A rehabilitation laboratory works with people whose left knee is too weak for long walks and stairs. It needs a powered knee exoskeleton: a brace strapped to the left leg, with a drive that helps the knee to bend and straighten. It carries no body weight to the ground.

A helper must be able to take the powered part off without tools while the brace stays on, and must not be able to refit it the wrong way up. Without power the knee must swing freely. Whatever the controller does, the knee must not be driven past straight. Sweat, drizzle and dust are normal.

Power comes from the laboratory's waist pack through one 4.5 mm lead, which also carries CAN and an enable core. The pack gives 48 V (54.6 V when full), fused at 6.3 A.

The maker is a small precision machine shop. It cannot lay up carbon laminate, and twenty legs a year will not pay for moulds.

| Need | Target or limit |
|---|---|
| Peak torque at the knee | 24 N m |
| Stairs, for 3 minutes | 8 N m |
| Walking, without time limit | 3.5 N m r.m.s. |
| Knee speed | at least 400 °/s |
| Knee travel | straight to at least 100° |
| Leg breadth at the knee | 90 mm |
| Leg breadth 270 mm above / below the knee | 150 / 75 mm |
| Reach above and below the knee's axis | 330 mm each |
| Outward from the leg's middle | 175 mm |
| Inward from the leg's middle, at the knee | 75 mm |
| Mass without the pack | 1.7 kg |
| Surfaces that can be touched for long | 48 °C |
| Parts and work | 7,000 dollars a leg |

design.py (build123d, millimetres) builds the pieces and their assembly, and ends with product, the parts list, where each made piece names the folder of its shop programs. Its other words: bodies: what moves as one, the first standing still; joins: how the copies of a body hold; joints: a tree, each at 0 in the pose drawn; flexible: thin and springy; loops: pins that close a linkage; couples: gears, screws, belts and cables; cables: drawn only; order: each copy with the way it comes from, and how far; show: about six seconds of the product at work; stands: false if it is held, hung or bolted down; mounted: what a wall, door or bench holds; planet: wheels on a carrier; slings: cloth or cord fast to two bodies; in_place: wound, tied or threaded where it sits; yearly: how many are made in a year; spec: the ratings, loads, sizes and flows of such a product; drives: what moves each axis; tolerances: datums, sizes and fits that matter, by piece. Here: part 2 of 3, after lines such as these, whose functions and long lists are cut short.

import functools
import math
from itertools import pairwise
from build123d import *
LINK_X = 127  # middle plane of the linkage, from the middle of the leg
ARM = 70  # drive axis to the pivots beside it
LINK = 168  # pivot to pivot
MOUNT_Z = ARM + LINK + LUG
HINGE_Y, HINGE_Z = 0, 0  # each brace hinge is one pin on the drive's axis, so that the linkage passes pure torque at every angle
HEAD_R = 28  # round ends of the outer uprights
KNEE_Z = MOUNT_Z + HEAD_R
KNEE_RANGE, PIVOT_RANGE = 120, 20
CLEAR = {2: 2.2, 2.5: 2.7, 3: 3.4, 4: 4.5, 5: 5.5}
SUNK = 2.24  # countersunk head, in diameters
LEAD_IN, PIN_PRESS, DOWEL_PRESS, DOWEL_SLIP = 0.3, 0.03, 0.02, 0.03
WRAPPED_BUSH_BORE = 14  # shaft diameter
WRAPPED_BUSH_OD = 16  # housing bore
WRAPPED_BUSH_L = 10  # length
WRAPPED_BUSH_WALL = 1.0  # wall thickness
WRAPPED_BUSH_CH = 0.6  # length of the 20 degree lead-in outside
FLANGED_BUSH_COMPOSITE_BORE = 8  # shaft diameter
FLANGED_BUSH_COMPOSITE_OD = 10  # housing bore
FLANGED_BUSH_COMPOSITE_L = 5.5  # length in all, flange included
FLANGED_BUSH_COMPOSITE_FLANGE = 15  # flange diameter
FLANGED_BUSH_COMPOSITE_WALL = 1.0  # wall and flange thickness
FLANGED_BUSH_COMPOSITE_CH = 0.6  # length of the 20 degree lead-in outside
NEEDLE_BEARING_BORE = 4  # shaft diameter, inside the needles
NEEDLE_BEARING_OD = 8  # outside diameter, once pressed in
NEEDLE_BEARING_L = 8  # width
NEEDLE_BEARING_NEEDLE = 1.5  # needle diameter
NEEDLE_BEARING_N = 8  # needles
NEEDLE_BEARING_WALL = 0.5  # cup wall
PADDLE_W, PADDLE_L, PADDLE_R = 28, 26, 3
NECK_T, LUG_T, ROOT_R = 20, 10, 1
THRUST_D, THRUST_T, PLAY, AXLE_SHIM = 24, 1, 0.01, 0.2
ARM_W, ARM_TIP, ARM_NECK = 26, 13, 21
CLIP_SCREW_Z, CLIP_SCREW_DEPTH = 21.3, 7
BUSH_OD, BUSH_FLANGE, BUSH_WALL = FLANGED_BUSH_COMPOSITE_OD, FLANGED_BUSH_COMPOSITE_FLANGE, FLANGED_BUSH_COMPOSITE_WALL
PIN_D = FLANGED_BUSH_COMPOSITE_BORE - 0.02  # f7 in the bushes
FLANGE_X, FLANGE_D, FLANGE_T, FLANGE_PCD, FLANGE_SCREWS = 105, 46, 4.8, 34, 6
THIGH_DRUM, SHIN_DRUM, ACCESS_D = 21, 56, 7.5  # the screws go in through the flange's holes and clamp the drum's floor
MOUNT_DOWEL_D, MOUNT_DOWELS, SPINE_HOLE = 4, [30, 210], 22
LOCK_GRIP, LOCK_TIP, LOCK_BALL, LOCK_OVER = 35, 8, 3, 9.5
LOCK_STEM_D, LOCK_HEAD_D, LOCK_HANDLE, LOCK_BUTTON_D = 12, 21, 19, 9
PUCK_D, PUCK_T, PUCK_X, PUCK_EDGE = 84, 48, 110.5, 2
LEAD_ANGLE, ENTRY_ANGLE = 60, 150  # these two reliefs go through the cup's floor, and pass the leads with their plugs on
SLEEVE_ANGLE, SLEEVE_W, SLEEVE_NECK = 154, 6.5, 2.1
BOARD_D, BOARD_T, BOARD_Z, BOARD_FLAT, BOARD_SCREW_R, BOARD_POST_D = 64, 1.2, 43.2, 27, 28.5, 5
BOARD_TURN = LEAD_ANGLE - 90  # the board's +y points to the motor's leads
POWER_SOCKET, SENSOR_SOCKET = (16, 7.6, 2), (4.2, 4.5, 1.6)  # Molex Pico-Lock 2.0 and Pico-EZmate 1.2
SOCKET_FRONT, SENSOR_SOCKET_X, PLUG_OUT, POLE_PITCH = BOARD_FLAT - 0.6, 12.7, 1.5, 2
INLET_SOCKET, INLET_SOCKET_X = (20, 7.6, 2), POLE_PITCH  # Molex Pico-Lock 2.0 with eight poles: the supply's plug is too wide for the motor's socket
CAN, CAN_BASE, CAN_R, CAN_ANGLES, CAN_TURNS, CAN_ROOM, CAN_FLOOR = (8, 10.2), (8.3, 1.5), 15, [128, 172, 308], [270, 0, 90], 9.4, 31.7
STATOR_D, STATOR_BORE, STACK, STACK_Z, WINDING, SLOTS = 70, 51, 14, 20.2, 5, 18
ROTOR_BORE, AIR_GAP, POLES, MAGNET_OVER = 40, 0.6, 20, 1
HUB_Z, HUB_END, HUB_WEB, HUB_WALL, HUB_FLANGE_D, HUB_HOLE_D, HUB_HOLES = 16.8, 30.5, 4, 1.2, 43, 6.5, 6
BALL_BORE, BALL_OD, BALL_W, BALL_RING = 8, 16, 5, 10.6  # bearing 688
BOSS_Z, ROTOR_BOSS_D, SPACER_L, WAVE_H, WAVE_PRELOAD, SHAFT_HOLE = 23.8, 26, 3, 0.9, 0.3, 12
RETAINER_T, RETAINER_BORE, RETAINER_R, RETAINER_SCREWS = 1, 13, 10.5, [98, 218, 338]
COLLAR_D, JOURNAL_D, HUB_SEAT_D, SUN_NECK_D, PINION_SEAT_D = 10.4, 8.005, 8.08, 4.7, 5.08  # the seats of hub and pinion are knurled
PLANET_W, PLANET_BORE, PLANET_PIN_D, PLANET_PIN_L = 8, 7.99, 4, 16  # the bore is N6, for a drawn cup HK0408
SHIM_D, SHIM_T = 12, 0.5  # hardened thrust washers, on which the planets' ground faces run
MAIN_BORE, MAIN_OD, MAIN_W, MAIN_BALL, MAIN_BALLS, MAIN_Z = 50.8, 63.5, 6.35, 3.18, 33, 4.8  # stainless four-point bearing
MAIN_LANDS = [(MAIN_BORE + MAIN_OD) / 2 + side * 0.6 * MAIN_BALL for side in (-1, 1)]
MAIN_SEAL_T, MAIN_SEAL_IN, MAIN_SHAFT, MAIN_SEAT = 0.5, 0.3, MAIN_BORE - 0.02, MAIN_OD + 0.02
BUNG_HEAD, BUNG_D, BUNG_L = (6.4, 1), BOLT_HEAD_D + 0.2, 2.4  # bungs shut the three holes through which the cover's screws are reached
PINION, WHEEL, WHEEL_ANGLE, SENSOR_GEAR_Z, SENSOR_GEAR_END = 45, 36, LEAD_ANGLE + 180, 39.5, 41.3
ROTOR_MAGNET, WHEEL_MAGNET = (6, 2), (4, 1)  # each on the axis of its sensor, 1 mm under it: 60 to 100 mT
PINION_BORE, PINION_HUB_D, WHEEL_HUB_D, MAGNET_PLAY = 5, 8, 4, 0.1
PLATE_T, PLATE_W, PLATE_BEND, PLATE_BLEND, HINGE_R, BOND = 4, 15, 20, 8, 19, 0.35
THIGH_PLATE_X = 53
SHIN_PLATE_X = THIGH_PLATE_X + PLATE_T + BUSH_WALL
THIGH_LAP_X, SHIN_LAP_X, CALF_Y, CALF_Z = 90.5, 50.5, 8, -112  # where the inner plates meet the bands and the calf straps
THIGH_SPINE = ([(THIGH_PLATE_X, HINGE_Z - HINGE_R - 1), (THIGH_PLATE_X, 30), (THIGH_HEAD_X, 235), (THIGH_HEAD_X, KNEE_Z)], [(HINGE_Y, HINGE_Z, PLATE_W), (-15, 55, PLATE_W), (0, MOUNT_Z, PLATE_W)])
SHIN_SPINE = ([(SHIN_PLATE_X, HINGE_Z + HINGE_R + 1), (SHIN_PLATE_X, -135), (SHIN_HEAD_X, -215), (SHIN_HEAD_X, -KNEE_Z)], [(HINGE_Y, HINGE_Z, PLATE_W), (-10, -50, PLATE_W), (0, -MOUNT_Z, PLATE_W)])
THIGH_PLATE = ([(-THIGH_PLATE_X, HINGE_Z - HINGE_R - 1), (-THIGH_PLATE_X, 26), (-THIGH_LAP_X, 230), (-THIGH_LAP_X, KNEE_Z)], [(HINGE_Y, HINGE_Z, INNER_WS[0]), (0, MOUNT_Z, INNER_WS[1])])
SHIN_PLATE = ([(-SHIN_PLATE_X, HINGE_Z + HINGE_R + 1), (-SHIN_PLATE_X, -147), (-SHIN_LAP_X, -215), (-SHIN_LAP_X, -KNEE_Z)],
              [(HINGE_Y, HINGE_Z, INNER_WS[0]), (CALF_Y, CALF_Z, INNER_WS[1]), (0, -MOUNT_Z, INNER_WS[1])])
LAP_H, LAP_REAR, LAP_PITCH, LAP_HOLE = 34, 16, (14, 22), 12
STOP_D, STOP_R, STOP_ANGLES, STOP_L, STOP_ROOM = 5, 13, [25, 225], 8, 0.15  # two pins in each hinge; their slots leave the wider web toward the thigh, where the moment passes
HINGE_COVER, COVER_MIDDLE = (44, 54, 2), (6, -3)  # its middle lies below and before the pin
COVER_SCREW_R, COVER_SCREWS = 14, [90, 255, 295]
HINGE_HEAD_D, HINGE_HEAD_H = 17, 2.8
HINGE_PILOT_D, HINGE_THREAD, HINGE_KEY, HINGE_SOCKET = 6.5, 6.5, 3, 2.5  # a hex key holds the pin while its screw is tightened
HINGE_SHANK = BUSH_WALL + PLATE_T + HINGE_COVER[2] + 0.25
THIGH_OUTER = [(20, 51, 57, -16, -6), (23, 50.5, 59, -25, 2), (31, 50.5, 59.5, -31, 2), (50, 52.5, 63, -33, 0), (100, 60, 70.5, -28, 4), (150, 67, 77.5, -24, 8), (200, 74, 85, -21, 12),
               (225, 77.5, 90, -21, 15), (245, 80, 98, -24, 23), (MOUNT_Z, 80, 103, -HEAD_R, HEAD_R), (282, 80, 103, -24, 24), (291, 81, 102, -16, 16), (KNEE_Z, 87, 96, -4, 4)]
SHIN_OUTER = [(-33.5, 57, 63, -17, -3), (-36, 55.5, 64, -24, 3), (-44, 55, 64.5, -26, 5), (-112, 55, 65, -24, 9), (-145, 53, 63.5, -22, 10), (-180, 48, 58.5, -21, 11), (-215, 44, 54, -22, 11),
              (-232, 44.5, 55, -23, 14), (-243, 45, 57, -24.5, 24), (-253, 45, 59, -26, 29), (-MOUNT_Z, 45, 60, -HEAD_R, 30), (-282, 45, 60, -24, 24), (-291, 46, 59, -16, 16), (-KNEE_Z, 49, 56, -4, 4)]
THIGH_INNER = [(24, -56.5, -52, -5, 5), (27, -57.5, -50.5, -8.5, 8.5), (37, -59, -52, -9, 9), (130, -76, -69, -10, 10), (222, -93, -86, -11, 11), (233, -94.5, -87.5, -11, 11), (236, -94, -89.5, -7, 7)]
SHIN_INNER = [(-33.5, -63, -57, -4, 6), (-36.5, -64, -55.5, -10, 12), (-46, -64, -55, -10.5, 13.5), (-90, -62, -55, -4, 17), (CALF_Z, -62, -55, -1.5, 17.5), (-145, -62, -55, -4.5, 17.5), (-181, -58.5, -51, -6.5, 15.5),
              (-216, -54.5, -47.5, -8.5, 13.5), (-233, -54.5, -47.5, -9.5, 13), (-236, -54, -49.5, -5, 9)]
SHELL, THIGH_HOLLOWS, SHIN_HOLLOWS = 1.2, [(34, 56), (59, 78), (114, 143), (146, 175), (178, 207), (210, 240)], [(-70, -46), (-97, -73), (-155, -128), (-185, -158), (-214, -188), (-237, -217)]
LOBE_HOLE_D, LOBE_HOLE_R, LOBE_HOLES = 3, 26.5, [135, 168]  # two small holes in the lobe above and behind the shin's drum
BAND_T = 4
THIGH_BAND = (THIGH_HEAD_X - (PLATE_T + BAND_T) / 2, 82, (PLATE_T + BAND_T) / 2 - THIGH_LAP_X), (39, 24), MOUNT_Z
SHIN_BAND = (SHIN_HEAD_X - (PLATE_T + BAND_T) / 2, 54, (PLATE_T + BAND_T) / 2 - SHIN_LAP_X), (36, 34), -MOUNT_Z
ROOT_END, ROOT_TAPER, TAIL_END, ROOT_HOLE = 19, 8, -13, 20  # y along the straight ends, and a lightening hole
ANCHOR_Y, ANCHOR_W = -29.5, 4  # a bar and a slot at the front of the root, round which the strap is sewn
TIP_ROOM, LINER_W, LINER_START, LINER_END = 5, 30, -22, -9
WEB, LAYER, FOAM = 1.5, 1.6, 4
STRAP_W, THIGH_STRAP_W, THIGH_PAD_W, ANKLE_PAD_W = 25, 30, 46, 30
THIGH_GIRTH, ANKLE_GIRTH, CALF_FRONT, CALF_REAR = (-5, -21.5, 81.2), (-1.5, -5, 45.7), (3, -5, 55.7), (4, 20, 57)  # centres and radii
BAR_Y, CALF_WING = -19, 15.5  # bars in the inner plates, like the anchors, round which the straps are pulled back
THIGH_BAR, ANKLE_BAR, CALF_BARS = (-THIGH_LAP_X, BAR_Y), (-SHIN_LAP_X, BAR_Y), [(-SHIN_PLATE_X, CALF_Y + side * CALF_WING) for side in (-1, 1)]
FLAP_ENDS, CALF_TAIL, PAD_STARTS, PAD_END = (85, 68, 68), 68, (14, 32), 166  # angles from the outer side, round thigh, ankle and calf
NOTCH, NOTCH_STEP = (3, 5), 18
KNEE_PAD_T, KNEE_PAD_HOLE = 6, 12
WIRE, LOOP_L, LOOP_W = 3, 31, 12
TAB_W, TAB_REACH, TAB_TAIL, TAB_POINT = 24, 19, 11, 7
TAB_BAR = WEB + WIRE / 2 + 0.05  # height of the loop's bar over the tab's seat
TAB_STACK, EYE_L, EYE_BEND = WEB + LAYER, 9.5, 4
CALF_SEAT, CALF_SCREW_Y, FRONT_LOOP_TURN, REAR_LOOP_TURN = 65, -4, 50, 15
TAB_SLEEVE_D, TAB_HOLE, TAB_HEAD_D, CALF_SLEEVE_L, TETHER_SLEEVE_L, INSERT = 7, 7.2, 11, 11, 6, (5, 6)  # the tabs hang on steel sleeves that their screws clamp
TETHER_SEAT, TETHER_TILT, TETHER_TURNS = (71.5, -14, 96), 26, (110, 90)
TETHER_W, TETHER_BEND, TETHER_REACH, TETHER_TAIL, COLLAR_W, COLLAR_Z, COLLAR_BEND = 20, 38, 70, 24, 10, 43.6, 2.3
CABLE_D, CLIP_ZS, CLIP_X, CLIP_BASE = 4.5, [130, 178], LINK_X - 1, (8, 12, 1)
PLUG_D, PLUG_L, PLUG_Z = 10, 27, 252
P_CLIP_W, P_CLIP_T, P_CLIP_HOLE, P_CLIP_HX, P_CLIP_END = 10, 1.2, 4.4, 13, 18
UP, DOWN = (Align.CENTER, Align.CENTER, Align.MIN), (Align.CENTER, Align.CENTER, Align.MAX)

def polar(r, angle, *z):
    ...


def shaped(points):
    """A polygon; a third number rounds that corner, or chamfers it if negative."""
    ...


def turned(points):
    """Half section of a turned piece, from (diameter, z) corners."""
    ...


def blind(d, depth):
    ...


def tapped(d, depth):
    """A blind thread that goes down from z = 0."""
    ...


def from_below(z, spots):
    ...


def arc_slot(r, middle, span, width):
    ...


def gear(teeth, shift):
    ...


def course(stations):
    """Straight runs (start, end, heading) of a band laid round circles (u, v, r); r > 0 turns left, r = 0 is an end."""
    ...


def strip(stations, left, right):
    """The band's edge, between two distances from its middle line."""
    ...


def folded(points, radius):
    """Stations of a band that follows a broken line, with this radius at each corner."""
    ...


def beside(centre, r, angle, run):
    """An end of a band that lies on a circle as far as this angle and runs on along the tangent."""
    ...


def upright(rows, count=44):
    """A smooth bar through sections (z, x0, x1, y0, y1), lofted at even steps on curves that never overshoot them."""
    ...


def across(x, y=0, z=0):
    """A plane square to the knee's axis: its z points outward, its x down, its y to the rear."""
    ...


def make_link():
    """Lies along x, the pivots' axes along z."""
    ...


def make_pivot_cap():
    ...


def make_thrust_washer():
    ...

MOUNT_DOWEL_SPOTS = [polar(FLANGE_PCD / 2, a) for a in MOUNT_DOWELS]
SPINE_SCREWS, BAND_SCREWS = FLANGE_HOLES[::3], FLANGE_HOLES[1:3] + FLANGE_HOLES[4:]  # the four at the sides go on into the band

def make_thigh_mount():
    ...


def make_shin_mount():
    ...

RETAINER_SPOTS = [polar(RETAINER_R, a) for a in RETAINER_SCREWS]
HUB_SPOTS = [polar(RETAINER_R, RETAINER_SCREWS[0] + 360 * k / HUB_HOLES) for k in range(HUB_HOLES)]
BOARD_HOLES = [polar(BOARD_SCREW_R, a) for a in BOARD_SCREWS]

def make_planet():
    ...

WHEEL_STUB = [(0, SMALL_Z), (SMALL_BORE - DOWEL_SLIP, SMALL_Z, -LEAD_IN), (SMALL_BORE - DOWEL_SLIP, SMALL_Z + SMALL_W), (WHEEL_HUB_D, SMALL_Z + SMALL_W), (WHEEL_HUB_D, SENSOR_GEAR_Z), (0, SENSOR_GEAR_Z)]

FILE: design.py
def make_sensor_wheel():
    with BuildPart() as wheel:
        extrude(Pos(0, 0, SENSOR_GEAR_Z) * gear(WHEEL, 0), SENSOR_GEAR_END - SENSOR_GEAR_Z, (0, 0, 1))
        revolve(turned(WHEEL_STUB), Axis.Z)
        with Locations((0, 0, SENSOR_GEAR_END)):
            Cylinder((WHEEL_MAGNET[0] + MAGNET_PLAY) / 2, WHEEL_MAGNET[1], align=DOWN, mode=Mode.SUBTRACT)
    return wheel.part


MAGNET_Z, MAGNET_END = STACK_Z - MAGNET_OVER, STACK_Z + STACK + MAGNET_OVER
ROTOR_HUB = [(BALL_BORE, HUB_Z), (HUB_FLANGE_D, HUB_Z, -0.2), (HUB_FLANGE_D, MAGNET_Z), (ROTOR_BORE - 0.03, MAGNET_Z), (ROTOR_BORE - 0.03, HUB_END, -LEAD_IN), (ROTOR_BORE - 2 * HUB_WALL, HUB_END),
             (ROTOR_BORE - 2 * HUB_WALL, HUB_Z + HUB_WEB, 0.8), (BALL_BORE, HUB_Z + HUB_WEB, -LEAD_IN)]
SPACER = [(BALL_BORE + 0.1, 0), (COLLAR_D, 0), (COLLAR_D, SPACER_L), (BALL_BORE + 0.1, SPACER_L)]


def make_rotor_hub():
    with BuildPart() as hub:
        revolve(turned(ROTOR_HUB), Axis.Z)
        with Locations(*HUB_SPOTS):  # the retainer's screws go in through these
            Cylinder(HUB_HOLE_D / 2, PUCK_T, align=UP, mode=Mode.SUBTRACT)
    return hub.part


def make_bearing_spacer():
    with BuildPart() as spacer:
        revolve(turned(SPACER), Axis.Z)
    return spacer.part


def make_bearing_retainer():
    with BuildPart() as retainer:
        with BuildSketch():
            Circle(ROTOR_BOSS_D / 2)
            Circle(RETAINER_BORE / 2, mode=Mode.SUBTRACT)
            with Locations(*RETAINER_SPOTS):
                Circle(CLEAR[2.5] / 2, mode=Mode.SUBTRACT)
        extrude(amount=RETAINER_T)
    return retainer.part


def make_drive_board():
    """Its top, with the sockets, lies open while the cover is off; the flats leave room for the leads."""
    with BuildPart() as board:
        with BuildSketch():
            Circle(BOARD_D / 2)
            for angle in (ENTRY_ANGLE, LEAD_ANGLE):
                with Locations(Rot(0, 0, angle - BOARD_TURN) * Pos(BOARD_FLAT, 0)):
                    Rectangle(BOARD_D, BOARD_D, align=(Align.MIN, Align.CENTER), mode=Mode.SUBTRACT)
            with Locations(*BOARD_HOLES):
                Circle(CLEAR[2] / 2, mode=Mode.SUBTRACT)
        extrude(amount=BOARD_T)
    return board.part


# ================================================================ brace
LAP_SCREWS = [(u * LAP_PITCH[1] / 2, v * LAP_PITCH[0] / 2) for u in (-1, 1) for v in (-1, 1)]
LAP_DOWELS = [(u * LAP_PITCH[1] / 2, 0) for u in (-1, 1)]


def plate_wings(plate):
    """(y of the front, y of the rear, z, the strap's width) where an inner plate widens: its lap and, on the shin, the calf straps' bars."""
    (x, _), z = plate[0][0], plate[1][-1][1]
    lap = (BAR_Y - ANCHOR_W / 2, LAP_REAR, z, THIGH_STRAP_W if z > 0 else STRAP_W)
    calf = (CALF_BARS[0][1] - ANCHOR_W / 2, CALF_BARS[1][1] + ANCHOR_W / 2, CALF_Z, STRAP_W)
    return [] if x > 0 else [lap] if z > 0 else [lap, calf]


def strap_slots(plate):
    """Seen from the side, in (y, z): a slot beside each bar of an inner plate."""
    with BuildSketch() as slots:
        for front, rear, z, width in plate_wings(plate):
            with Locations((front + 1.5 * ANCHOR_W, z), *[(rear - 1.5 * ANCHOR_W, z)] * (z == CALF_Z)):
                RectangleRounded(ANCHOR_W, width + 1, 0.5)
    return slots.sketch


def plate_outline(plate):
    """Seen from the side, in (y, z): the hinge's round head, a strip along the line, and the mount's seat or the wings."""
    line, wings = plate[1], plate_wings(plate)
    with BuildSketch() as side:
        Polygon(*[(y - w / 2, z) for y, z, w in line], *[(y + w / 2, z) for y, z, w in line[::-1]], align=None)
        heads = [(line[0][:2], HINGE_R)] + [(line[-1][:2], FLANGE_D / 2)] * (not wings)
        for centre, r in heads:
            with Locations(centre):
                Circle(r)
        fillet([v for v in side.vertices() for (y, z), r in heads if abs(math.hypot(v.X - y, v.Y - z) - r) < 0.01 and abs(v.X - y) < PLATE_W], PLATE_BLEND)
        for front, rear, z, width in wings:
            height = width + 1 + 2 * ANCHOR_W
            with Locations(((front + rear) / 2, z)):
                Rectangle(rear - front, height)
            fillet([v for v in side.vertices() if abs(abs(v.Y - z) - height / 2) < 0.01], PADDLE_R)
    return side.sketch


def plate_blank(plate, grow=0, inward=0):
    """A bent plate; with grow and inward, the pocket for it, open toward the leg."""
    front = plate[0]
    leg_on_left = front[0][0] * (front[-1][1] - front[0][1]) > 0
    depths = (PLATE_T / 2 + inward, PLATE_T / 2)[:: 1 if leg_on_left else -1]
    outline = offset(plate_outline(plate), grow) if grow else plate_outline(plate)
    with BuildPart(mode=Mode.PRIVATE) as blank:
        extrude(Plane.XZ * strip(folded(front, PLATE_BEND), *depths), 2 * HEAD_R, both=True)
        extrude(Plane.YZ * outline, LINK_X, both=True, mode=Mode.INTERSECT)
    return blank.part


def plate_holes(plate):
    """(y, z, diameter, how it is made) of the holes that run along x."""
    (x, _), z = plate[0][0], plate[1][-1][1]
    hinge = lambda r, angle: (HINGE_Y + polar(r, angle)[1], HINGE_Z - polar(r, angle)[0])
    holes = [(HINGE_Y, HINGE_Z, HINGE_PILOT_D, "ream")] if z > 0 else [
        (HINGE_Y, HINGE_Z, BUSH_OD, "ream"), *((*hinge(STOP_R, a), STOP_D - PIN_PRESS, "ream") for a in STOP_ANGLES), *((*hinge(COVER_SCREW_R, a), 2.5, "tap") for a in COVER_SCREWS)]
    at_mount = [(SPINE_SCREWS, 4, "tap"), (BAND_SCREWS, CLEAR[4], "drill"), (MOUNT_DOWEL_SPOTS, MOUNT_DOWEL_D - PIN_PRESS, "ream"), ([(0, 0)], SPINE_HOLE, "laser")]
    at_lap = [(LAP_SCREWS, CLEAR[4], "drill"), (LAP_DOWELS, MOUNT_DOWEL_D - PIN_PRESS, "with band"), ([(0, 0)], LAP_HOLE, "laser")]
    for spots, d, how in at_mount if x > 0 else at_lap:
        holes += [(v, z - u, d, how) for u, v in spots]
    return holes + [(CALF_SCREW_Y, CALF_Z, 4, "tap")] * (x > 0 > z)


def stop_slot(angle):
    return arc_slot(STOP_R, angle + KNEE_RANGE / 2, KNEE_RANGE - 2 * math.degrees(STOP_ROOM / STOP_R), STOP_D + 0.05 + 2 * STOP_ROOM)


def hinge_plate(plate):
    with BuildPart() as part:
        add(plate_blank(plate))
        for y, z, d, _ in plate_holes(plate):
            with Locations(across(0, y, z)):
                Cylinder(d / 2, 2 * LINK_X, mode=Mode.SUBTRACT)
        if plate[1][-1][1] > 0:
            for angle in STOP_ANGLES:
                extrude(across(0, HINGE_Y, HINGE_Z) * stop_slot(angle), LINK_X, both=True, mode=Mode.SUBTRACT)
        if plate_wings(plate):
            extrude(Plane.YZ * strap_slots(plate), LINK_X, both=True, mode=Mode.SUBTRACT)
    return part.part


def make_thigh_spine():
    return hinge_plate(THIGH_SPINE)


def make_shin_spine():
    return hinge_plate(SHIN_SPINE)


def make_thigh_plate():
    return hinge_plate(THIGH_PLATE)


def make_shin_plate():
    return hinge_plate(SHIN_PLATE)


def band_course(band, inward=0, start=ANCHOR_Y - ANCHOR_W / 2, end=TAIL_END):
    """From the root round the back of the leg to the tail."""
    root, back, tail = band[0]
    r = back - ROOT_END
    return [(root - inward, start, 0), (root - r, ROOT_END, r - inward), (tail + r, ROOT_END, r - inward), (tail + inward, end, 0)]


def band_end(band, front, height):
    """A straight end, seen from the side, in (y, z)."""
    edge = [(front, height / 2, PADDLE_R), (ROOT_END - ROOT_TAPER, height / 2), (ROOT_END, band[1][1] / 2)]
    return shaped(edge + [(y, -z, *r) for y, z, *r in edge[::-1]])


def band_root(band, strap_w):
    with BuildSketch() as side:
        add(band_end(band, ANCHOR_Y - ANCHOR_W / 2, band[1][0]))
        Circle(ROOT_HOLE / 2, mode=Mode.SUBTRACT)
        with Locations((ANCHOR_Y + ANCHOR_W, 0)):
            RectangleRounded(ANCHOR_W, strap_w + 1, 0.5, mode=Mode.SUBTRACT)
        with GridLocations(0, FLANGE_PCD + TIP_ROOM, 1, 2):  # room for the tips of the spine's two screws
            SlotOverall(2 * TIP_ROOM, TIP_ROOM, rotation=90, mode=Mode.SUBTRACT)
    return side.sketch


def band_tail(band):
    with BuildSketch() as side:
        add(band_end(band, TAIL_END, LAP_H))
        Circle(LAP_HOLE / 2, mode=Mode.SUBTRACT)
    return side.sketch


def rear_band(band, strap_w):
    (root, _, tail), (_, height), _ = band
    with BuildPart() as part:
        extrude(strip(band_course(band, 0, ROOT_END - 1, ROOT_END - 1), BAND_T / 2, BAND_T / 2), height / 2, both=True)
        extrude(Plane.YZ.offset(root) * band_root(band, strap_w), BAND_T / 2, both=True)
        extrude(Plane.YZ.offset(tail) * band_tail(band), BAND_T / 2, both=True)
        for x, spots, d in ((root, BAND_SCREWS, 4), (tail, LAP_SCREWS, 4), (tail, LAP_DOWELS, MOUNT_DOWEL_D + DOWEL_SLIP)):
            with Locations(across(x)), Locations(*spots):
                Cylinder(d / 2, 2 * BAND_T, mode=Mode.SUBTRACT)
    return part.part


def make_thigh_band():
    return rear_band(THIGH_BAND, THIGH_STRAP_W)


def make_shin_band():
    return rear_band(SHIN_BAND, STRAP_W)


def frame(rows, hollows, spine, band):
    """An outer upright, with the pocket for its spine and room for the mount, the band and the strap's eye."""
    (root, _, _), (height, _), z = band
    core = upright([(z, x0 + SHELL, x1 - SHELL, y0 + SHELL, y1 - SHELL) for z, x0, x1, y0, y1 in rows[1:-2]])
    with BuildPart(mode=Mode.PRIVATE) as shell:
        add(upright(rows))
        for low, high in hollows:
            add(core & Solid.make_box(LINK_X, 4 * HEAD_R, high - low, Plane((0, -2 * HEAD_R, low))), mode=Mode.SUBTRACT)
        add(plate_blank(spine, BOND, 3 * PLATE_T), mode=Mode.SUBTRACT)
        with Locations(across(0, 0, z)):
            Cylinder(FLANGE_D / 2 + BOND + 0.1, LINK_X, align=UP, mode=Mode.SUBTRACT)
        with Locations((root, 0, z)):
            Box(BAND_T + 2 * BOND, 3 * HEAD_R, height + 2 * BOND, mode=Mode.SUBTRACT)
        with Locations((root, ANCHOR_Y, z)):
            Box(BAND_T + 4 * WEB, 5 * ANCHOR_W, height - 2 * ANCHOR_W + 2, mode=Mode.SUBTRACT)
    return shell.part


def stay(rows, plate):
    """The rounded sheath of an inner plate, which keeps its edges off the other leg. It carries no load."""
    with BuildPart() as shell:
        add(upright(rows))
        add(plate_blank(plate, BOND, 3 * PLATE_T), mode=Mode.SUBTRACT)
    return shell.part


# A tab's seat: x runs from the screw toward the loop, z away from the upright.
TETHER_TAB = Plane(TETHER_SEAT, x_dir=(0, 1, 0), z_dir=(math.cos(math.radians(TETHER_TILT)), 0, -math.sin(math.radians(TETHER_TILT)))).location
CALF_TAB = Plane((CALF_SEAT, CALF_SCREW_Y, CALF_Z), x_dir=(0, 1, 0), z_dir=(1, 0, 0)).location
TABS = [place for tab in (TETHER_TAB, CALF_TAB) for place in (tab * Pos(0, 0, TAB_STACK) * Rot(0, 0, 180), tab)]  # the front tab lies on the rear one


def make_thigh_frame():
    with BuildPart() as thigh:
        add(frame(THIGH_OUTER, THIGH_HOLLOWS, THIGH_SPINE, THIGH_BAND))
        with BuildSketch(TETHER_TAB):  # slanted seat of the tethers' tabs
            RectangleRounded(TAB_REACH + 1, TAB_W + 2, 3)
        wedge = extrude(amount=-14, mode=Mode.PRIVATE)
        add(wedge - plate_blank(THIGH_SPINE, HINGE_R, 3 * PLATE_T))
        with Locations(TETHER_TAB):
            Box(3 * TAB_REACH, LOOP_L + WIRE + 1, 10, align=UP, mode=Mode.SUBTRACT)
            Cylinder(INSERT[0] / 2 - 0.04, INSERT[1] + 1, align=DOWN, mode=Mode.SUBTRACT)  # as the hot insert leaves it
    return thigh.part

def make_shin_frame():
    with BuildPart() as shin:
        add(frame(SHIN_OUTER, SHIN_HOLLOWS, SHIN_SPINE, SHIN_BAND))
        with Locations(CALF_TAB):
            Cylinder(TAB_SLEEVE_D + 1, 3, align=DOWN)
            Box(3 * TAB_REACH, TAB_W + 2, 3, align=UP, mode=Mode.SUBTRACT)
            Cylinder(TAB_SLEEVE_D / 2 + 0.25, 8, align=DOWN, mode=Mode.SUBTRACT)
        with Locations(across(0, 0, -MOUNT_Z)), Locations(*(polar(LOBE_HOLE_R, a) for a in LOBE_HOLES)):
            Cylinder(LOBE_HOLE_D / 2, LINK_X, align=UP, mode=Mode.SUBTRACT)
    return shin.part


def make_thigh_stay():
    return stay(THIGH_INNER, THIGH_PLATE)


def make_shin_stay():
    return stay(SHIN_INNER, SHIN_PLATE)


def make_hinge_cover():
    width, height, thick = HINGE_COVER
    with BuildPart() as cover:
        with BuildSketch() as plan:
            for side, mode in ((1, Mode.ADD), (-1, Mode.INTERSECT)):
                with Locations(COVER_MIDDLE), Locations((0, side * (height ** 2 - width ** 2) / (4 * width))):
                    Circle((height ** 2 + width ** 2) / (4 * width), mode=mode)
            fillet(plan.vertices().filter_by(lambda v: abs(v.Y - COVER_MIDDLE[1]) < 0.01), 12)
            Circle(BUSH_OD / 2 + 0.25, mode=Mode.SUBTRACT)
            with Locations(*(polar(COVER_SCREW_R, a) for a in COVER_SCREWS)):
                Circle(CLEAR[2.5] / 2, mode=Mode.SUBTRACT)
        extrude(amount=thick)
    return cover.part


def make_hinge_washer():
    with BuildPart() as washer:
        with BuildSketch():
            Circle(HINGE_R - 0.5)
            Circle(BUSH_FLANGE / 2 + 0.25, mode=Mode.SUBTRACT)
            with Locations(*(polar(STOP_R, a) for a in STOP_ANGLES)):
                Circle(STOP_D / 2 + 0.15, mode=Mode.SUBTRACT)
        extrude(amount=BUSH_WALL)
    return washer.part


HINGE_PIN = [(0, 0.2 - PLATE_T), (HINGE_PILOT_D - 0.02, 0.2 - PLATE_T, -LEAD_IN), (HINGE_PILOT_D - 0.02, 0), (PIN_D, 0), (PIN_D, HINGE_SHANK), (HINGE_HEAD_D, HINGE_SHANK), (HINGE_HEAD_D, HINGE_SHANK + 1),
             (HINGE_HEAD_D / 2, HINGE_SHANK + HINGE_HEAD_H, 12), (0, HINGE_SHANK + HINGE_HEAD_H)]


def make_hinge_pin():
    with BuildPart() as pin:
        revolve(turned(HINGE_PIN), Axis.Z)
        with Locations(*from_below(HINGE_PIN[0][1], [(0, 0)])):
            add(tapped(4, HINGE_THREAD), mode=Mode.SUBTRACT)
        with BuildSketch(Plane.XY.offset(HINGE_PIN[-1][1])):
            RegularPolygon(HINGE_KEY / 2, 6, major_radius=False)
        extrude(amount=-HINGE_SOCKET, mode=Mode.SUBTRACT)
        with Locations((0, 0, HINGE_PIN[-1][1])):
            add(blind(HINGE_KEY - 0.05, HINGE_SOCKET + 0.5), mode=Mode.SUBTRACT)
    return pin.part


# ================================================================ straps and pads
def loop_on(tab, turn):
    """A loop in a tab's eye, turned away from the upright: x runs to its outer bar."""
    return tab * Pos(TAB_REACH, 0, TAB_BAR) * Rot(0, -turn, 0)


LOOPS = [loop_on(tab, turn) for tab, turn in zip(TABS, (*TETHER_TURNS, -FRONT_LOOP_TURN, -REAR_LOOP_TURN))]
ROUND_WIRE, ROUND_BAR = ((d + WEB) / 2 + 0.05 for d in (WIRE, math.hypot(BAND_T, ANCHOR_W)))


def leg_strap(anchor, bend, girth, bar, tail, flap, way=1):
    """Sewn round its anchor and to itself as far as the tail; laid round the front (way 1) or the back (-1) of the leg, through the bar and back on itself as far as the flap."""
    *centre, r = girth
    return [beside(centre, r - LAYER, -way * tail, -way * 2), (*centre, way * (r - LAYER)), (*anchor, -way * bend), (*centre, -way * r), (*bar, way * ROUND_BAR), (*centre, way * (r + LAYER)),
            beside(centre, r + LAYER, -way * flap, way * 2)]


def end_pad(girth, start):
    *centre, r = girth
    r -= LAYER + (WEB + FOAM) / 2
    return [beside(centre, r, -start, 2), (*centre, -r), beside(centre, r, -PAD_END, -1)]


def with_eye(stations, tail):
    """Closes a band that ends on a bar: it goes round it, and is sewn back on itself."""
    (_, end, heading), side = course(stations)[-1], math.copysign(1, stations[-1][2])
    spot = lambda back, off: tuple(end + Vector(polar(-back, heading)) + Vector(polar(side * off, heading + 90)))[:2]
    return [*stations, (*spot(EYE_L, LAYER + EYE_BEND), -side * EYE_BEND), (*spot(tail, LAYER), 0)]


THIGH_STRAP, ANKLE_STRAP = (leg_strap((band[0][0], ANCHOR_Y), ROUND_BAR, girth, bar, PAD_END - NOTCH_STEP, flap)
                            for band, girth, bar, flap in zip((THIGH_BAND, SHIN_BAND), (THIGH_GIRTH, ANKLE_GIRTH), (THIGH_BAR, ANKLE_BAR), FLAP_ENDS))
FRONT_STRAP, REAR_STRAP = (leg_strap(tuple((loop * Pos(LOOP_W, 0, 0)).position)[:2], ROUND_WIRE, girth, bar, CALF_TAIL, FLAP_ENDS[2], way)
                           for loop, girth, bar, way in zip(LOOPS[2:], (CALF_FRONT, CALF_REAR), CALF_BARS, (1, -1)))
THIGH_PAD, ANKLE_PAD = map(end_pad, (THIGH_GIRTH, ANKLE_GIRTH), PAD_STARTS)
THIGH_LINER, SHIN_LINER = (band_course(band, (BAND_T + FOAM) / 2, LINER_START, LINER_END) for band in (THIGH_BAND, SHIN_BAND))
NOTCH_ANGLES = [-NOTCH_STEP * k for k in range(1, 10)]
TAB = with_eye([(-TAB_TAIL, WEB / 2, 0), (TAB_REACH, TAB_BAR, ROUND_WIRE)], TAB_REACH + TAB_TAIL)
COLLAR_X, COLLAR_Y = (size / 2 + COLLAR_BEND - (COLLAR_BEND - WEB / 2) * math.sqrt(0.5) for size in (ARM_NECK, NECK_T))
# The collar closes with hook and loop on the neck's outer side, and is pulled open before the drive is taken off.
COLLAR = folded([(COLLAR_X, -7), (COLLAR_X, COLLAR_Y), (-COLLAR_X, COLLAR_Y), (-COLLAR_X, -COLLAR_Y), (COLLAR_X + LAYER, -COLLAR_Y), (COLLAR_X + LAYER, COLLAR_Y + LAYER), (1, COLLAR_Y + LAYER)], COLLAR_BEND)

# A tether's own frame: origin at its loop's outer bar, x toward the puck, z along the bar.
TETHERS = [Plane((loop * Pos(LOOP_W, 0, 0)).position, x_dir=Plane(TETHER_TAB).z_dir, z_dir=Plane(TETHER_TAB).y_dir).location for loop in LOOPS[:2]]


def tether_course(place, side):
    """From the front (side -1) or the rear (1) of the collar to the loop."""
    face = side * (COLLAR_Y + WEB) - place.position.Y
    return with_eye([(TETHER_REACH, face, 0), (TETHER_BEND, face - EYE_BEND, EYE_BEND), (0, 0, side * ROUND_WIRE)], TETHER_TAIL)


def tether_outline(place):
    """Seen from the front, in the tether's (x, z): square at the loop, then down to a tongue that is sewn to the collar."""
    tongue = [(LINK_X - 17, COLLAR_Z), (LINK_X, COLLAR_Z), (LINK_X, COLLAR_Z + COLLAR_W), (LINK_X - 10, COLLAR_Z + COLLAR_W)]
    tongue = [(place.inverse() * Pos(x, 0, z)).position for x, z in tongue]
    return [(-WIRE - WEB, -TETHER_W / 2), (WIRE, -TETHER_W / 2), *((p.X, p.Z) for p in tongue), (WIRE, TETHER_W / 2), (-WIRE - WEB, TETHER_W / 2)]


def band(stations, width, thick=WEB):
    with BuildPart() as part:
        extrude(strip(stations, thick / 2, thick / 2), width / 2, both=True)
    return part.part


def make_thigh_strap():
    return band(THIGH_STRAP, THIGH_STRAP_W)


def make_ankle_strap():
    return band(ANKLE_STRAP, STRAP_W)


def make_front_calf_strap():
    return band(FRONT_STRAP, STRAP_W)


def make_rear_calf_strap():
    return band(REAR_STRAP, STRAP_W)


def make_thigh_pad():
    with BuildPart() as pad:
        add(band(THIGH_PAD, THIGH_PAD_W, FOAM))
        for angle in NOTCH_ANGLES:
            with Locations(*(Pos(*THIGH_GIRTH[:2], side * THIGH_PAD_W / 2) * Rot(0, 0, angle) * Pos(-THIGH_PAD[1][2], 0, 0) for side in (-1, 1))):
                Box(2 * FOAM, NOTCH[0], 2 * NOTCH[1], mode=Mode.SUBTRACT)
    return pad.part


def make_ankle_pad():
    return band(ANKLE_PAD, ANKLE_PAD_W, FOAM)


def make_thigh_liner():
    return band(THIGH_LINER, LINER_W, FOAM)


def make_shin_liner():
    return band(SHIN_LINER, LINER_W, FOAM)


def make_knee_pad():
    with BuildPart() as pad:
        with BuildSketch():
            Circle(HINGE_R + 1)
            Circle(KNEE_PAD_HOLE / 2, mode=Mode.SUBTRACT)
        extrude(amount=KNEE_PAD_T)
    return pad.part


def make_strap_tab():
    """Lies on its seat, folded round the loop's bar, with the screw at the origin."""
    with BuildPart() as tab:
        extrude(Plane.XZ * strip(TAB, WEB / 2, WEB / 2), TAB_W / 2, both=True)
        chamfer(tab.edges().filter_by(Axis.Z).group_by(Axis.X)[0], TAB_POINT)
        Cylinder(TAB_HOLE / 2, 4 * TAB_STACK, mode=Mode.SUBTRACT)
    return tab.part


def make_collar():
    return band(COLLAR, COLLAR_W)


def tether(place, side):
    with BuildPart() as strap:
        extrude(strip(tether_course(place, side), WEB / 2, WEB / 2), 2 * TETHER_W, both=True)
        extrude(Plane.XZ * shaped(tether_outline(place)), 2 * TETHER_W, both=True, mode=Mode.INTERSECT)
    return strap.part


def make_front_tether():
    return tether(TETHERS[0], -1)


def make_rear_tether():
    return tether(TETHERS[1], 1)


# ================================================================ bought parts
def screw(d, length, head, key, top):
    """A screw from its head's half section; the shank points down."""
    with BuildPart() as part:
        revolve(turned([(0, -length), (d, -length, -d / 10), *head, (0, top)]), Axis.Z)
        with BuildSketch(Plane.XY.offset(top)):
            RegularPolygon(key / 2, 6, major_radius=False)
        extrude(amount=-min(0.5 * d, 0.65 * abs(top or d)), mode=Mode.SUBTRACT)
    return part.part


def make_cap_screw(d, length):
    head = {2: 3.8, 2.5: 4.5, 4: 7}[d]
    return screw(d, length, [(d, 0), (head, 0), (head, d, -d / 10)], {2: 1.5, 2.5: 2, 4: 3}[d], d)


def make_sunk_screw(d, length):
    return screw(d, length, [(d, -(SUNK - 1) * d / 2), (SUNK * d, 0)], {2: 1.3, 2.5: 1.5, 3: 2, 4: 2.5, 5: 3}[d], 0)


def make_button_screw(d, length, head=None):
    head, top = head or 1.9 * d, 0.55 * d
    return screw(d, length, [(d, 0), (head, 0), (head, 0.15 * top), (0.6 * head, top, 0.6 * d)], {2.5: 1.5, 3: 2, 4: 2.5}[d], top)


def make_ring(bore, outside, width):
    with BuildPart() as ring:
        Cylinder(outside / 2, width, align=UP)
        Hole(bore / 2)
    return ring.part


def make_insert():
    with BuildPart() as insert:
        Cylinder(INSERT[0] / 2, INSERT[1], align=DOWN)
        Hole(4 / 2)
    return insert.part


def make_dowel(d, length):
    with BuildPart() as pin:
        Cylinder(d / 2, length, align=UP)
        chamfer(pin.edges().filter_by(GeomType.CIRCLE), d / 10)
    return pin.part


def make_wrapped_bush_bush():
    lead = WRAPPED_BUSH_CH * math.tan(math.radians(20))
    with BuildPart() as bush:
        Cylinder(WRAPPED_BUSH_OD / 2, WRAPPED_BUSH_L, align=(Align.CENTER, Align.CENTER, Align.MIN))
        chamfer(bush.edges().filter_by(GeomType.CIRCLE), WRAPPED_BUSH_CH, lead, reference=bush.faces().filter_by(GeomType.CYLINDER)[0])
        Cylinder(WRAPPED_BUSH_BORE / 2, 3 * WRAPPED_BUSH_L, mode=Mode.SUBTRACT)
        chamfer(bush.edges().filter_by(GeomType.CIRCLE).filter_by(lambda e: abs(e.radius - WRAPPED_BUSH_BORE / 2) < 0.01), 0.2 * WRAPPED_BUSH_WALL)
        with Locations((0, -WRAPPED_BUSH_OD / 2, 0)):
            Box(0.1 + 0.008 * WRAPPED_BUSH_OD, WRAPPED_BUSH_OD, 3 * WRAPPED_BUSH_L, mode=Mode.SUBTRACT)  # the joint
    return bush.part


def make_flanged_bush_composite_bush():
    lead = FLANGED_BUSH_COMPOSITE_CH * math.tan(math.radians(20))
    with BuildPart() as bush:
        with Locations((0, 0, FLANGED_BUSH_COMPOSITE_WALL - FLANGED_BUSH_COMPOSITE_L)):
            Cylinder(FLANGED_BUSH_COMPOSITE_OD / 2, FLANGED_BUSH_COMPOSITE_L, align=(Align.CENTER, Align.CENTER, Align.MIN))
        chamfer(bush.edges().filter_by(GeomType.CIRCLE).sort_by(Axis.Z)[0], FLANGED_BUSH_COMPOSITE_CH, lead, reference=bush.faces().filter_by(GeomType.CYLINDER)[0])
        Cylinder(FLANGED_BUSH_COMPOSITE_FLANGE / 2, FLANGED_BUSH_COMPOSITE_WALL, align=(Align.CENTER, Align.CENTER, Align.MIN))
        Cylinder(FLANGED_BUSH_COMPOSITE_BORE / 2, 3 * FLANGED_BUSH_COMPOSITE_L, mode=Mode.SUBTRACT)
        fillet(bush.edges().filter_by(GeomType.CIRCLE).group_by(Axis.Z)[-1].sort_by(SortBy.RADIUS)[0], 0.9 * FLANGED_BUSH_COMPOSITE_WALL)  # the bend
        with Locations((0, -FLANGED_BUSH_COMPOSITE_FLANGE / 2, 0)):
            Box(0.1 + 0.008 * FLANGED_BUSH_COMPOSITE_OD, FLANGED_BUSH_COMPOSITE_FLANGE, 3 * FLANGED_BUSH_COMPOSITE_L, mode=Mode.SUBTRACT)  # the joint
    return bush.part


def make_bearing_ring(bore, outside, width, seat_d):
    with BuildPart() as ring:
        add(make_ring(bore, outside, width))
        chamfer(ring.edges().filter_by(GeomType.CIRCLE).filter_by(lambda e: abs(2 * e.radius - seat_d) < 0.01), width / 25)
    return ring.part


def make_magnet(d, height):
    with BuildPart() as magnet:
        Cylinder(d / 2, height, align=DOWN)
    return magnet.part


def make_output_seal():
    """One of the output bearing's two seals: it is held in the outer ring, and its lip runs on the inner one."""
    inner, outer = MAIN_LANDS
    with BuildPart() as seal:
        revolve(turned([(inner, 0), (outer, 0), (outer, MAIN_SEAL_T), (inner + 2 * MAIN_SEAL_T, MAIN_SEAL_T), (inner, MAIN_SEAL_T / 2)]), Axis.Z)
    return seal.part


def make_bung():
    with BuildPart() as bung:
        revolve(turned([(0, -BUNG_HEAD[1]), (BUNG_HEAD[0], -BUNG_HEAD[1], 0.6), (BUNG_HEAD[0], 0), (BUNG_D, 0), (BUNG_D, BUNG_L, -0.6), (0, BUNG_L)]), Axis.Z)
    return bung.part


def make_wave_washer():
    """At its free height."""
    wave = (WAVE_H + WAVE_PRELOAD - 0.2) / 2
    rims = [Edge.make_spline([polar(d / 2, a, wave + wave * math.cos(math.radians(3 * a))) for a in range(0, 360, 10)], periodic=True) for d in (12.8, 15.6)]
    with BuildPart() as washer:
        extrude(Face.make_surface_from_curves(*rims), 0.2, (0, 0, 1))
    return washer.part


def make_main_race(outer):
    pitch = (MAIN_BORE + MAIN_OD) / 2
    bore, outside = (MAIN_LANDS[1], MAIN_OD) if outer else (MAIN_BORE, MAIN_LANDS[0])
    with BuildPart() as race:
        revolve(turned([(bore, 0, -0.25), (outside, 0, -0.25), (outside, MAIN_W, -0.25), (bore, MAIN_W, -0.25)]), Axis.Z)
        with Locations((0, 0, MAIN_W / 2)):
            Torus(pitch / 2, 0.52 * MAIN_BALL, mode=Mode.SUBTRACT)
    return race.part


def make_main_balls():
    pitch = (MAIN_BORE + MAIN_OD) / 2
    with BuildPart() as balls:
        with Locations((0, 0, MAIN_W / 2 - 0.2 * MAIN_BALL)):
            add(make_ring(pitch - 0.35 * MAIN_BALL, pitch + 0.35 * MAIN_BALL, 0.8 * MAIN_BALL))
        with Locations((0, 0, MAIN_W / 2)), PolarLocations(pitch / 2, MAIN_BALLS):
            Sphere(MAIN_BALL / 2)
    return balls.part


def make_needle_bearing_cup():
    with BuildPart() as cup:
        Cylinder(NEEDLE_BEARING_OD / 2, NEEDLE_BEARING_L)
        fillet(cup.edges().filter_by(GeomType.CIRCLE), 0.8 * NEEDLE_BEARING_WALL)  # drawn and rolled over
        Cylinder(NEEDLE_BEARING_OD / 2 - NEEDLE_BEARING_WALL, NEEDLE_BEARING_L - 2 * NEEDLE_BEARING_WALL, mode=Mode.SUBTRACT)
        Cylinder(NEEDLE_BEARING_BORE / 2 + 0.2 * NEEDLE_BEARING_NEEDLE, NEEDLE_BEARING_L, mode=Mode.SUBTRACT)  # the lips keep the cage in
    return Pos(0, 0, NEEDLE_BEARING_L / 2) * cup.part


def make_needle_bearing_needles():
    middle, room = (NEEDLE_BEARING_BORE + NEEDLE_BEARING_NEEDLE) / 2, NEEDLE_BEARING_L - 2 * NEEDLE_BEARING_WALL
    with BuildPart() as needles:
        Cylinder(middle + 0.25 * NEEDLE_BEARING_NEEDLE, room - 0.2)  # the cage
        Cylinder(middle - 0.2 * NEEDLE_BEARING_NEEDLE, room, mode=Mode.SUBTRACT)
        with PolarLocations(middle, NEEDLE_BEARING_N):
            Cylinder(NEEDLE_BEARING_NEEDLE / 2 - 0.01, room - 0.4 * NEEDLE_BEARING_NEEDLE - 0.6)
    return Pos(0, 0, NEEDLE_BEARING_L / 2) * needles.part


def make_stator():
    with BuildPart() as stack:
        add(make_ring(STATOR_BORE, STATOR_D, STACK))
        with PolarLocations(STATOR_BORE / 2, SLOTS):
            Box(2.4, 1.2, STACK, align=UP, mode=Mode.SUBTRACT)
    return stack.part


def make_windings():
    inner, outer = STATOR_BORE + 2.6, STATOR_D - 4
    with BuildPart() as windings:
        for z, way in ((0, -1), (STACK, 1)):
            revolve(turned([(inner, z), (outer, z), (outer, z + way * WINDING, -1.5), (inner, z + way * WINDING, -1.5)]), Axis.Z)
            with Locations((0, 0, z + way * WINDING)), PolarLocations((inner + outer) / 4, SLOTS):
                Box(outer - inner, 1, 1.5 * WINDING, mode=Mode.SUBTRACT)
    return windings.part


def make_rotor():
    outside = STATOR_BORE - 2 * AIR_GAP
    with BuildPart() as rotor:
        add(make_ring(ROTOR_BORE, outside, MAGNET_END - MAGNET_Z))
        with PolarLocations(outside / 2, POLES):
            Box(5.4, 0.5, MAGNET_END - MAGNET_Z, align=UP, mode=Mode.SUBTRACT)
    return rotor.part


def make_thermal_pad(size):
    with BuildPart() as pad:
        Box(*size, align=UP)
    return pad.part


def make_bulk_capacitor():
    """It hangs from z = 0; the chamfered corners of its base mark the plus lead, toward -x."""
    with BuildPart() as can:
        Box(CAN_BASE[0], CAN_BASE[0], CAN_BASE[1], align=DOWN)
        chamfer(can.edges().filter_by(Axis.Z).group_by(Axis.X)[0], 1)
        revolve(turned([(0, 0), (CAN[0], 0), (CAN[0], -CAN[1], 0.5), (0, -CAN[1])]), Axis.Z)
    return can.part


def plug_section(size, play):
    """Its chamfered corners let it in one way only."""
    width, top = size[0] * 0.4 - play, size[2] - 0.2 - play
    return Plane.XZ * shaped([(-width, 0.2 + play), (width, 0.2 + play), (width, top, -0.4), (-width, top, -0.4)])


def board_socket(size):
    with BuildPart() as socket:
        Box(*size, align=(Align.CENTER, Align.MAX, Align.MIN))
        extrude(plug_section(size, 0), 0.7 * size[1], (0, -1, 0), mode=Mode.SUBTRACT)
    return socket.part


def board_plug(size):
    with BuildPart() as plug:
        extrude(Pos(0, PLUG_OUT, 0) * plug_section(size, 0.02), 0.7 * size[1] + PLUG_OUT, (0, -1, 0))
    return plug.part


def make_inlet_socket():
    return board_socket(INLET_SOCKET)


def make_inlet_plug():
    return board_plug(INLET_SOCKET)


def make_power_socket():
    return board_socket(POWER_SOCKET)


def make_power_plug():
    return board_plug(POWER_SOCKET)


def make_thermistor_plug(play=0.02):
    """It is pressed into its socket from above."""
    width, length, height = SENSOR_SOCKET
    with BuildPart() as plug:
        with Locations((0, 0, height)):
            Box(0.8 * width - 2 * play, 0.85 * length - play, 0.8 * height, align=(Align.CENTER, Align.MAX, Align.MAX))
    return plug.part


def make_thermistor_socket():
    with BuildPart() as socket:
        Box(*SENSOR_SOCKET, align=(Align.CENTER, Align.MAX, Align.MIN))
        add(make_thermistor_plug(0), mode=Mode.SUBTRACT)
    return socket.part


LOCK_GROOVE = [(PIN_D, 3), (PIN_D - 1, 3), (PIN_D - 1, 5), (PIN_D, 5)]  # the handle is swaged into it


def make_lock_pin():
    with BuildPart() as pin:
        revolve(turned([(0, -LOCK_GRIP - LOCK_TIP), (PIN_D, -LOCK_GRIP - LOCK_TIP, -1.2), *LOCK_GROOVE, (PIN_D, 8), (0, 8)]), Axis.Z)
        with Locations((0, 0, -LOCK_GRIP - LOCK_BALL / 2)), GridLocations(LOCK_OVER - LOCK_BALL, 0, 2, 1):
            Sphere(LOCK_BALL / 2)
    return pin.part


def make_lock_handle():
    with BuildPart() as handle:
        revolve(turned([(PIN_D, 0), (LOCK_STEM_D, 0, -0.4), (LOCK_STEM_D, LOCK_HANDLE - 4.5, 3), (LOCK_HEAD_D, LOCK_HANDLE - 2.5, 0.8), (LOCK_HEAD_D, LOCK_HANDLE, 1), (LOCK_BUTTON_D + 0.1, LOCK_HANDLE),
                        (LOCK_BUTTON_D + 0.1, 14), (LOCK_BUTTON_D + 1.1, 14), (LOCK_BUTTON_D + 1.1, 10), (PIN_D, 10), *LOCK_GROOVE[::-1]]), Axis.Z)
    return handle.part


def make_lock_button():
    with BuildPart() as button:
        revolve(turned([(0, 8), (3, 8), (3, 13), (LOCK_BUTTON_D + 1, 13), (LOCK_BUTTON_D + 1, 14), (LOCK_BUTTON_D, 14), (LOCK_BUTTON_D, LOCK_HANDLE + 2, 0.8), (0, LOCK_HANDLE + 2)]), Axis.Z)
    return button.part


def make_loop():
    """Welded wire loop for 25 mm webbing; its inner bar is the y axis."""
    with BuildPart() as loop:
        with BuildSketch(mode=Mode.PRIVATE) as plan:
            with Locations((LOOP_W / 2, 0)):
                RectangleRounded(LOOP_W, LOOP_L, WIRE)
        with BuildSketch(Plane.XZ):
            Circle(WIRE / 2)
        sweep(path=plan.sketch.wire())
    return loop.part


def make_sleeve():
    """Moulded on the supply lead; its square neck lies in the cup's notch, under the ring gear's flange."""
    with BuildPart() as sleeve:
        Box(SLEEVE_W, SLEEVE_W, SLEEVE_NECK, align=DOWN)
        for z, align in ((0, UP), (-SLEEVE_NECK, DOWN)):
            with Locations((0, 0, z)):
                Box(SLEEVE_W, SLEEVE_W + 2, 1, align=align)
        Cone(SLEEVE_W / 2 - 0.1, CABLE_D / 2 + 0.5, SLEEVE_W, align=UP)
        Hole(CABLE_D / 2)
    return sleeve.part


def make_cable_clip():
    width, length, thick = CLIP_BASE
    with BuildPart() as clip:
        with BuildSketch():
            Rectangle(width, thick, align=(Align.CENTER, Align.MIN))
            with Locations((0, thick + CABLE_D / 2)):
                Circle(CABLE_D / 2 + 0.8)
                Circle(CABLE_D / 2, mode=Mode.SUBTRACT)
                Rectangle(CABLE_D - 1.2, CABLE_D, align=(Align.CENTER, Align.MIN), mode=Mode.SUBTRACT)
        extrude(amount=length / 2, both=True)
    return clip.part


def make_p_clip():
    """The screw stands at the origin, the plug lies along y."""
    r = (PLUG_D + P_CLIP_T) / 2
    stations = [(P_CLIP_END - P_CLIP_HX, P_CLIP_T / 2, 0), (-P_CLIP_HX, r + P_CLIP_T / 2, -r), (-6.2, 1.5 * P_CLIP_T + 1.65, 1.6), (P_CLIP_END - P_CLIP_HX, 1.5 * P_CLIP_T + 0.05, 0)]
    with BuildPart() as clip:
        extrude(Plane.XZ * strip(stations, P_CLIP_T / 2, P_CLIP_T / 2), P_CLIP_W / 2, both=True)
        Cylinder(P_CLIP_HOLE / 2, PLUG_D, mode=Mode.SUBTRACT)
    return clip.part


def make_plug():
    with BuildPart() as plug:
        revolve(turned([(0, 0), (CABLE_D + 2, 0), (PLUG_D, 2), (PLUG_D, PLUG_L, -0.5), (7, PLUG_L), (7, PLUG_L - 7), (0, PLUG_L - 7)]), Axis.Z)
        with Locations((0, 0, PLUG_L - 7)), PolarLocations(2, 5):
            Cylinder(0.45, 5, align=UP)
        with Locations((3.5, 0, PLUG_L)):  # keyway
            Box(1.4, 1.2, 7, align=DOWN, mode=Mode.SUBTRACT)
    return plug.part


# ================================================================ assembly
KNEE = Pos(0, 0, KNEE_Z)
PUCK = KNEE * across(PUCK_X).location
FLIP = Rot(180, 0, 0)
BOARD = PUCK * Rot(0, 0, BOARD_TURN) * Pos(0, 0, BOARD_Z)
INLET = BOARD * Rot(0, 0, ENTRY_ANGLE - LEAD_ANGLE) * Pos(INLET_SOCKET_X, SOCKET_FRONT, BOARD_T)
PHASES = BOARD * Pos(0, SOCKET_FRONT, BOARD_T)
THERMISTOR = BOARD * Pos(SENSOR_SOCKET_X, SOCKET_FRONT, BOARD_T)
PIVOT_ZS = [ARM + LINK, ARM, -ARM, -ARM - LINK]
PIVOTS = [KNEE * Pos(LINK_X, 0, z) for z in PIVOT_ZS]
MOUNTS = [KNEE * across(0, 0, z).location for z in (MOUNT_Z, -MOUNT_Z)]
HINGE = KNEE * across(0, HINGE_Y, HINGE_Z).location
HINGE_SIDES = [HINGE, HINGE * FLIP]  # outer, then inner; z points away from the leg
THIGH_FACE, SHIN_FACE = THIGH_PLATE_X + PLATE_T / 2, SHIN_PLATE_X + PLATE_T / 2
P_CLIP = PIVOTS[0] * Pos(0, NECK_T / 2, CLIP_SCREW_Z) * Rot(-90, 0, 0)
PLUG_X, PLUG_Y = LINK_X - P_CLIP_HX, NECK_T / 2 + P_CLIP_T + PLUG_D / 2
DRUMS = [place * Pos(0, 0, FLANGE_X - drum) for place, drum in zip(MOUNTS, (THIGH_DRUM, SHIN_DRUM))]
LAPS = [place * FLIP * Pos(0, 0, x + PLATE_T / 2) for place, x in zip(MOUNTS, (THIGH_LAP_X, SHIN_LAP_X))]  # z points away from the leg
CALF_SLEEVE = KNEE * CALF_TAB * Pos(0, 0, SHIN_FACE - CALF_SEAT)


def at(z, spots=((0, 0),), turn=Location()):
    """Places in the puck."""
    return [PUCK * Pos(x, y, z) * turn for x, y in spots]


def in_pivots(*ys):
    """Places on the pivots' axes; z points to the front."""
    return [pivot * Pos(0, y, 0) * Rot(90, 0, 0) for pivot in PIVOTS for y in ys]


def in_hinges(x, thick):
    """Places of a flat piece in the outer and the inner hinge, from x to x + thick off the leg's middle."""
    return [HINGE * Pos(0, 0, x), HINGE * Pos(0, 0, -x - thick)]


if __name__ == "__main__":
    bush, cap, link = make_flanged_bush_composite_bush(), make_pivot_cap(), make_link()
    pivot_bush, thrust_washer, axle_shim = make_wrapped_bush_bush(), make_thrust_washer(), make_ring(8, WRAPPED_BUSH_BORE, AXLE_SHIM)

    planet, needle_cup, needles, shim = make_planet(), make_needle_bearing_cup(), make_needle_bearing_needles(), make_ring(PLANET_PIN_D + 0.05, SHIM_D, SHIM_T)
    inner_ring, outer_ring = make_bearing_ring(BALL_BORE, BALL_RING, BALL_W, BALL_BORE), make_bearing_ring(BALL_RING + 0.3, BALL_OD, BALL_W, BALL_OD)
    hinge_cover, hinge_washer, hinge_pin, knee_pad, tab, loop = make_hinge_cover(), make_hinge_washer(), make_hinge_pin(), make_knee_pad(), make_strap_tab(), make_loop()
    lock_pin, lock_handle, lock_button, washer = make_lock_pin(), make_lock_handle(), make_lock_button(), make_ring(4.3, 9, 0.8)
    capacitor, lip_seal, bung = make_bulk_capacitor(), make_output_seal(), make_bung()
    cap_screw, sunk_screw, button_screw, dowel = map(functools.cache, (make_cap_screw, make_sunk_screw, make_button_screw, make_dowel))
    assembly = Compound(children=[
        KNEE * make_thigh_frame(),  # Thigh frame-1
        KNEE * make_thigh_spine(),  # Thigh spine-1
        KNEE * make_thigh_stay(),  # Thigh stay-1
        KNEE * make_thigh_plate(),  # Thigh plate-1
        KNEE * Pos(0, 0, MOUNT_Z) * make_thigh_band(),  # Thigh band-1
        KNEE * make_shin_frame(),  # Shin frame-1
        KNEE * make_shin_spine(),  # Shin spine-1
        KNEE * make_shin_stay(),  # Shin stay-1
        KNEE * make_shin_plate(),  # Shin plate-1
        KNEE * Pos(0, 0, -MOUNT_Z) * make_shin_band(),  # Shin band-1
        *[place * Pos(x, y) * button_screw(4, PLATE_T + BAND_T) for place in LAPS for x, y in LAP_SCREWS],  # Stay screw
        *[place * Pos(x, y) * FLIP * dowel(MOUNT_DOWEL_D, PLATE_T + BAND_T) for place in LAPS for x, y in LAP_DOWELS],  # Stay dowel
        *[side * Pos(0, 0, SHIN_FACE - PLATE_T) * FLIP * bush for side in HINGE_SIDES],  # Hinge bush
        *[place * Pos(*polar(STOP_R, a)) * dowel(STOP_D, STOP_L) for place in in_hinges(SHIN_FACE - STOP_L, STOP_L) for a in STOP_ANGLES],  # Stop pin
        *[place * hinge_washer for place in in_hinges(THIGH_FACE, BUSH_WALL)],  # Hinge washer
        *[place * hinge_cover for place in in_hinges(SHIN_FACE, HINGE_COVER[2])],  # Hinge cover
        *[side * Pos(*polar(COVER_SCREW_R, way * a, SHIN_FACE + HINGE_COVER[2])) * button_screw(2.5, 5) for side, way in zip(HINGE_SIDES, (1, -1)) for a in COVER_SCREWS],  # Hinge cover screw
        *[side * Pos(0, 0, THIGH_FACE) * hinge_pin for side in HINGE_SIDES],  # Hinge pin
        *[side * Pos(0, 0, THIGH_FACE - PLATE_T) * FLIP * washer for side in HINGE_SIDES],  # Washer
        *[side * Pos(0, 0, THIGH_FACE - PLATE_T - 0.8) * FLIP * button_screw(4, 6) for side in HINGE_SIDES],  # Hinge screw
        *[side * Pos(0, 0, THIGH_FACE - PLATE_T) * FLIP * knee_pad for side in HINGE_SIDES],  # Knee pad
        KNEE * Pos(0, 0, MOUNT_Z) * make_thigh_strap(),  # Thigh strap-1
        KNEE * Pos(0, 0, MOUNT_Z) * make_thigh_pad(),  # Thigh pad-1
        KNEE * Pos(0, 0, MOUNT_Z) * make_thigh_liner(),  # Thigh liner-1
        KNEE * Pos(0, 0, -MOUNT_Z) * make_ankle_strap(),  # Ankle strap-1
        KNEE * Pos(0, 0, -MOUNT_Z) * make_ankle_pad(),  # Ankle pad-1
        KNEE * Pos(0, 0, -MOUNT_Z) * make_shin_liner(),  # Shin liner-1
        *[KNEE * place * tab for place in TABS],  # Strap tab
        *[KNEE * place * loop for place in LOOPS],  # Strap loop
        KNEE * TETHER_TAB * make_insert(),  # Tether insert-1
        KNEE * TETHER_TAB * make_ring(4.2, TAB_SLEEVE_D, TETHER_SLEEVE_L),  # Tether sleeve-1
        KNEE * TETHER_TAB * Pos(0, 0, TETHER_SLEEVE_L) * button_screw(4, TETHER_SLEEVE_L + INSERT[1], TAB_HEAD_D),  # Tether screw-1
        CALF_SLEEVE * make_ring(4.2, TAB_SLEEVE_D, CALF_SLEEVE_L),  # Calf sleeve-1
        CALF_SLEEVE * Pos(0, 0, CALF_SLEEVE_L) * button_screw(4, CALF_SLEEVE_L + PLATE_T, TAB_HEAD_D),  # Binding screw-1
        KNEE * Pos(0, 0, CALF_Z) * make_front_calf_strap(),  # Front calf strap-1
        KNEE * Pos(0, 0, CALF_Z) * make_rear_calf_strap(),  # Rear calf strap-1
        KNEE * TETHERS[0] * make_front_tether(),  # Front tether-1
        KNEE * TETHERS[1] * make_rear_tether(),  # Rear tether-1
        KNEE * Pos(LINK_X, 0, COLLAR_Z + COLLAR_W / 2) * make_collar(),  # Collar-1
        DRUMS[0] * make_thigh_mount(),  # Thigh mount-1
        DRUMS[1] * make_shin_mount(),  # Shin mount-1
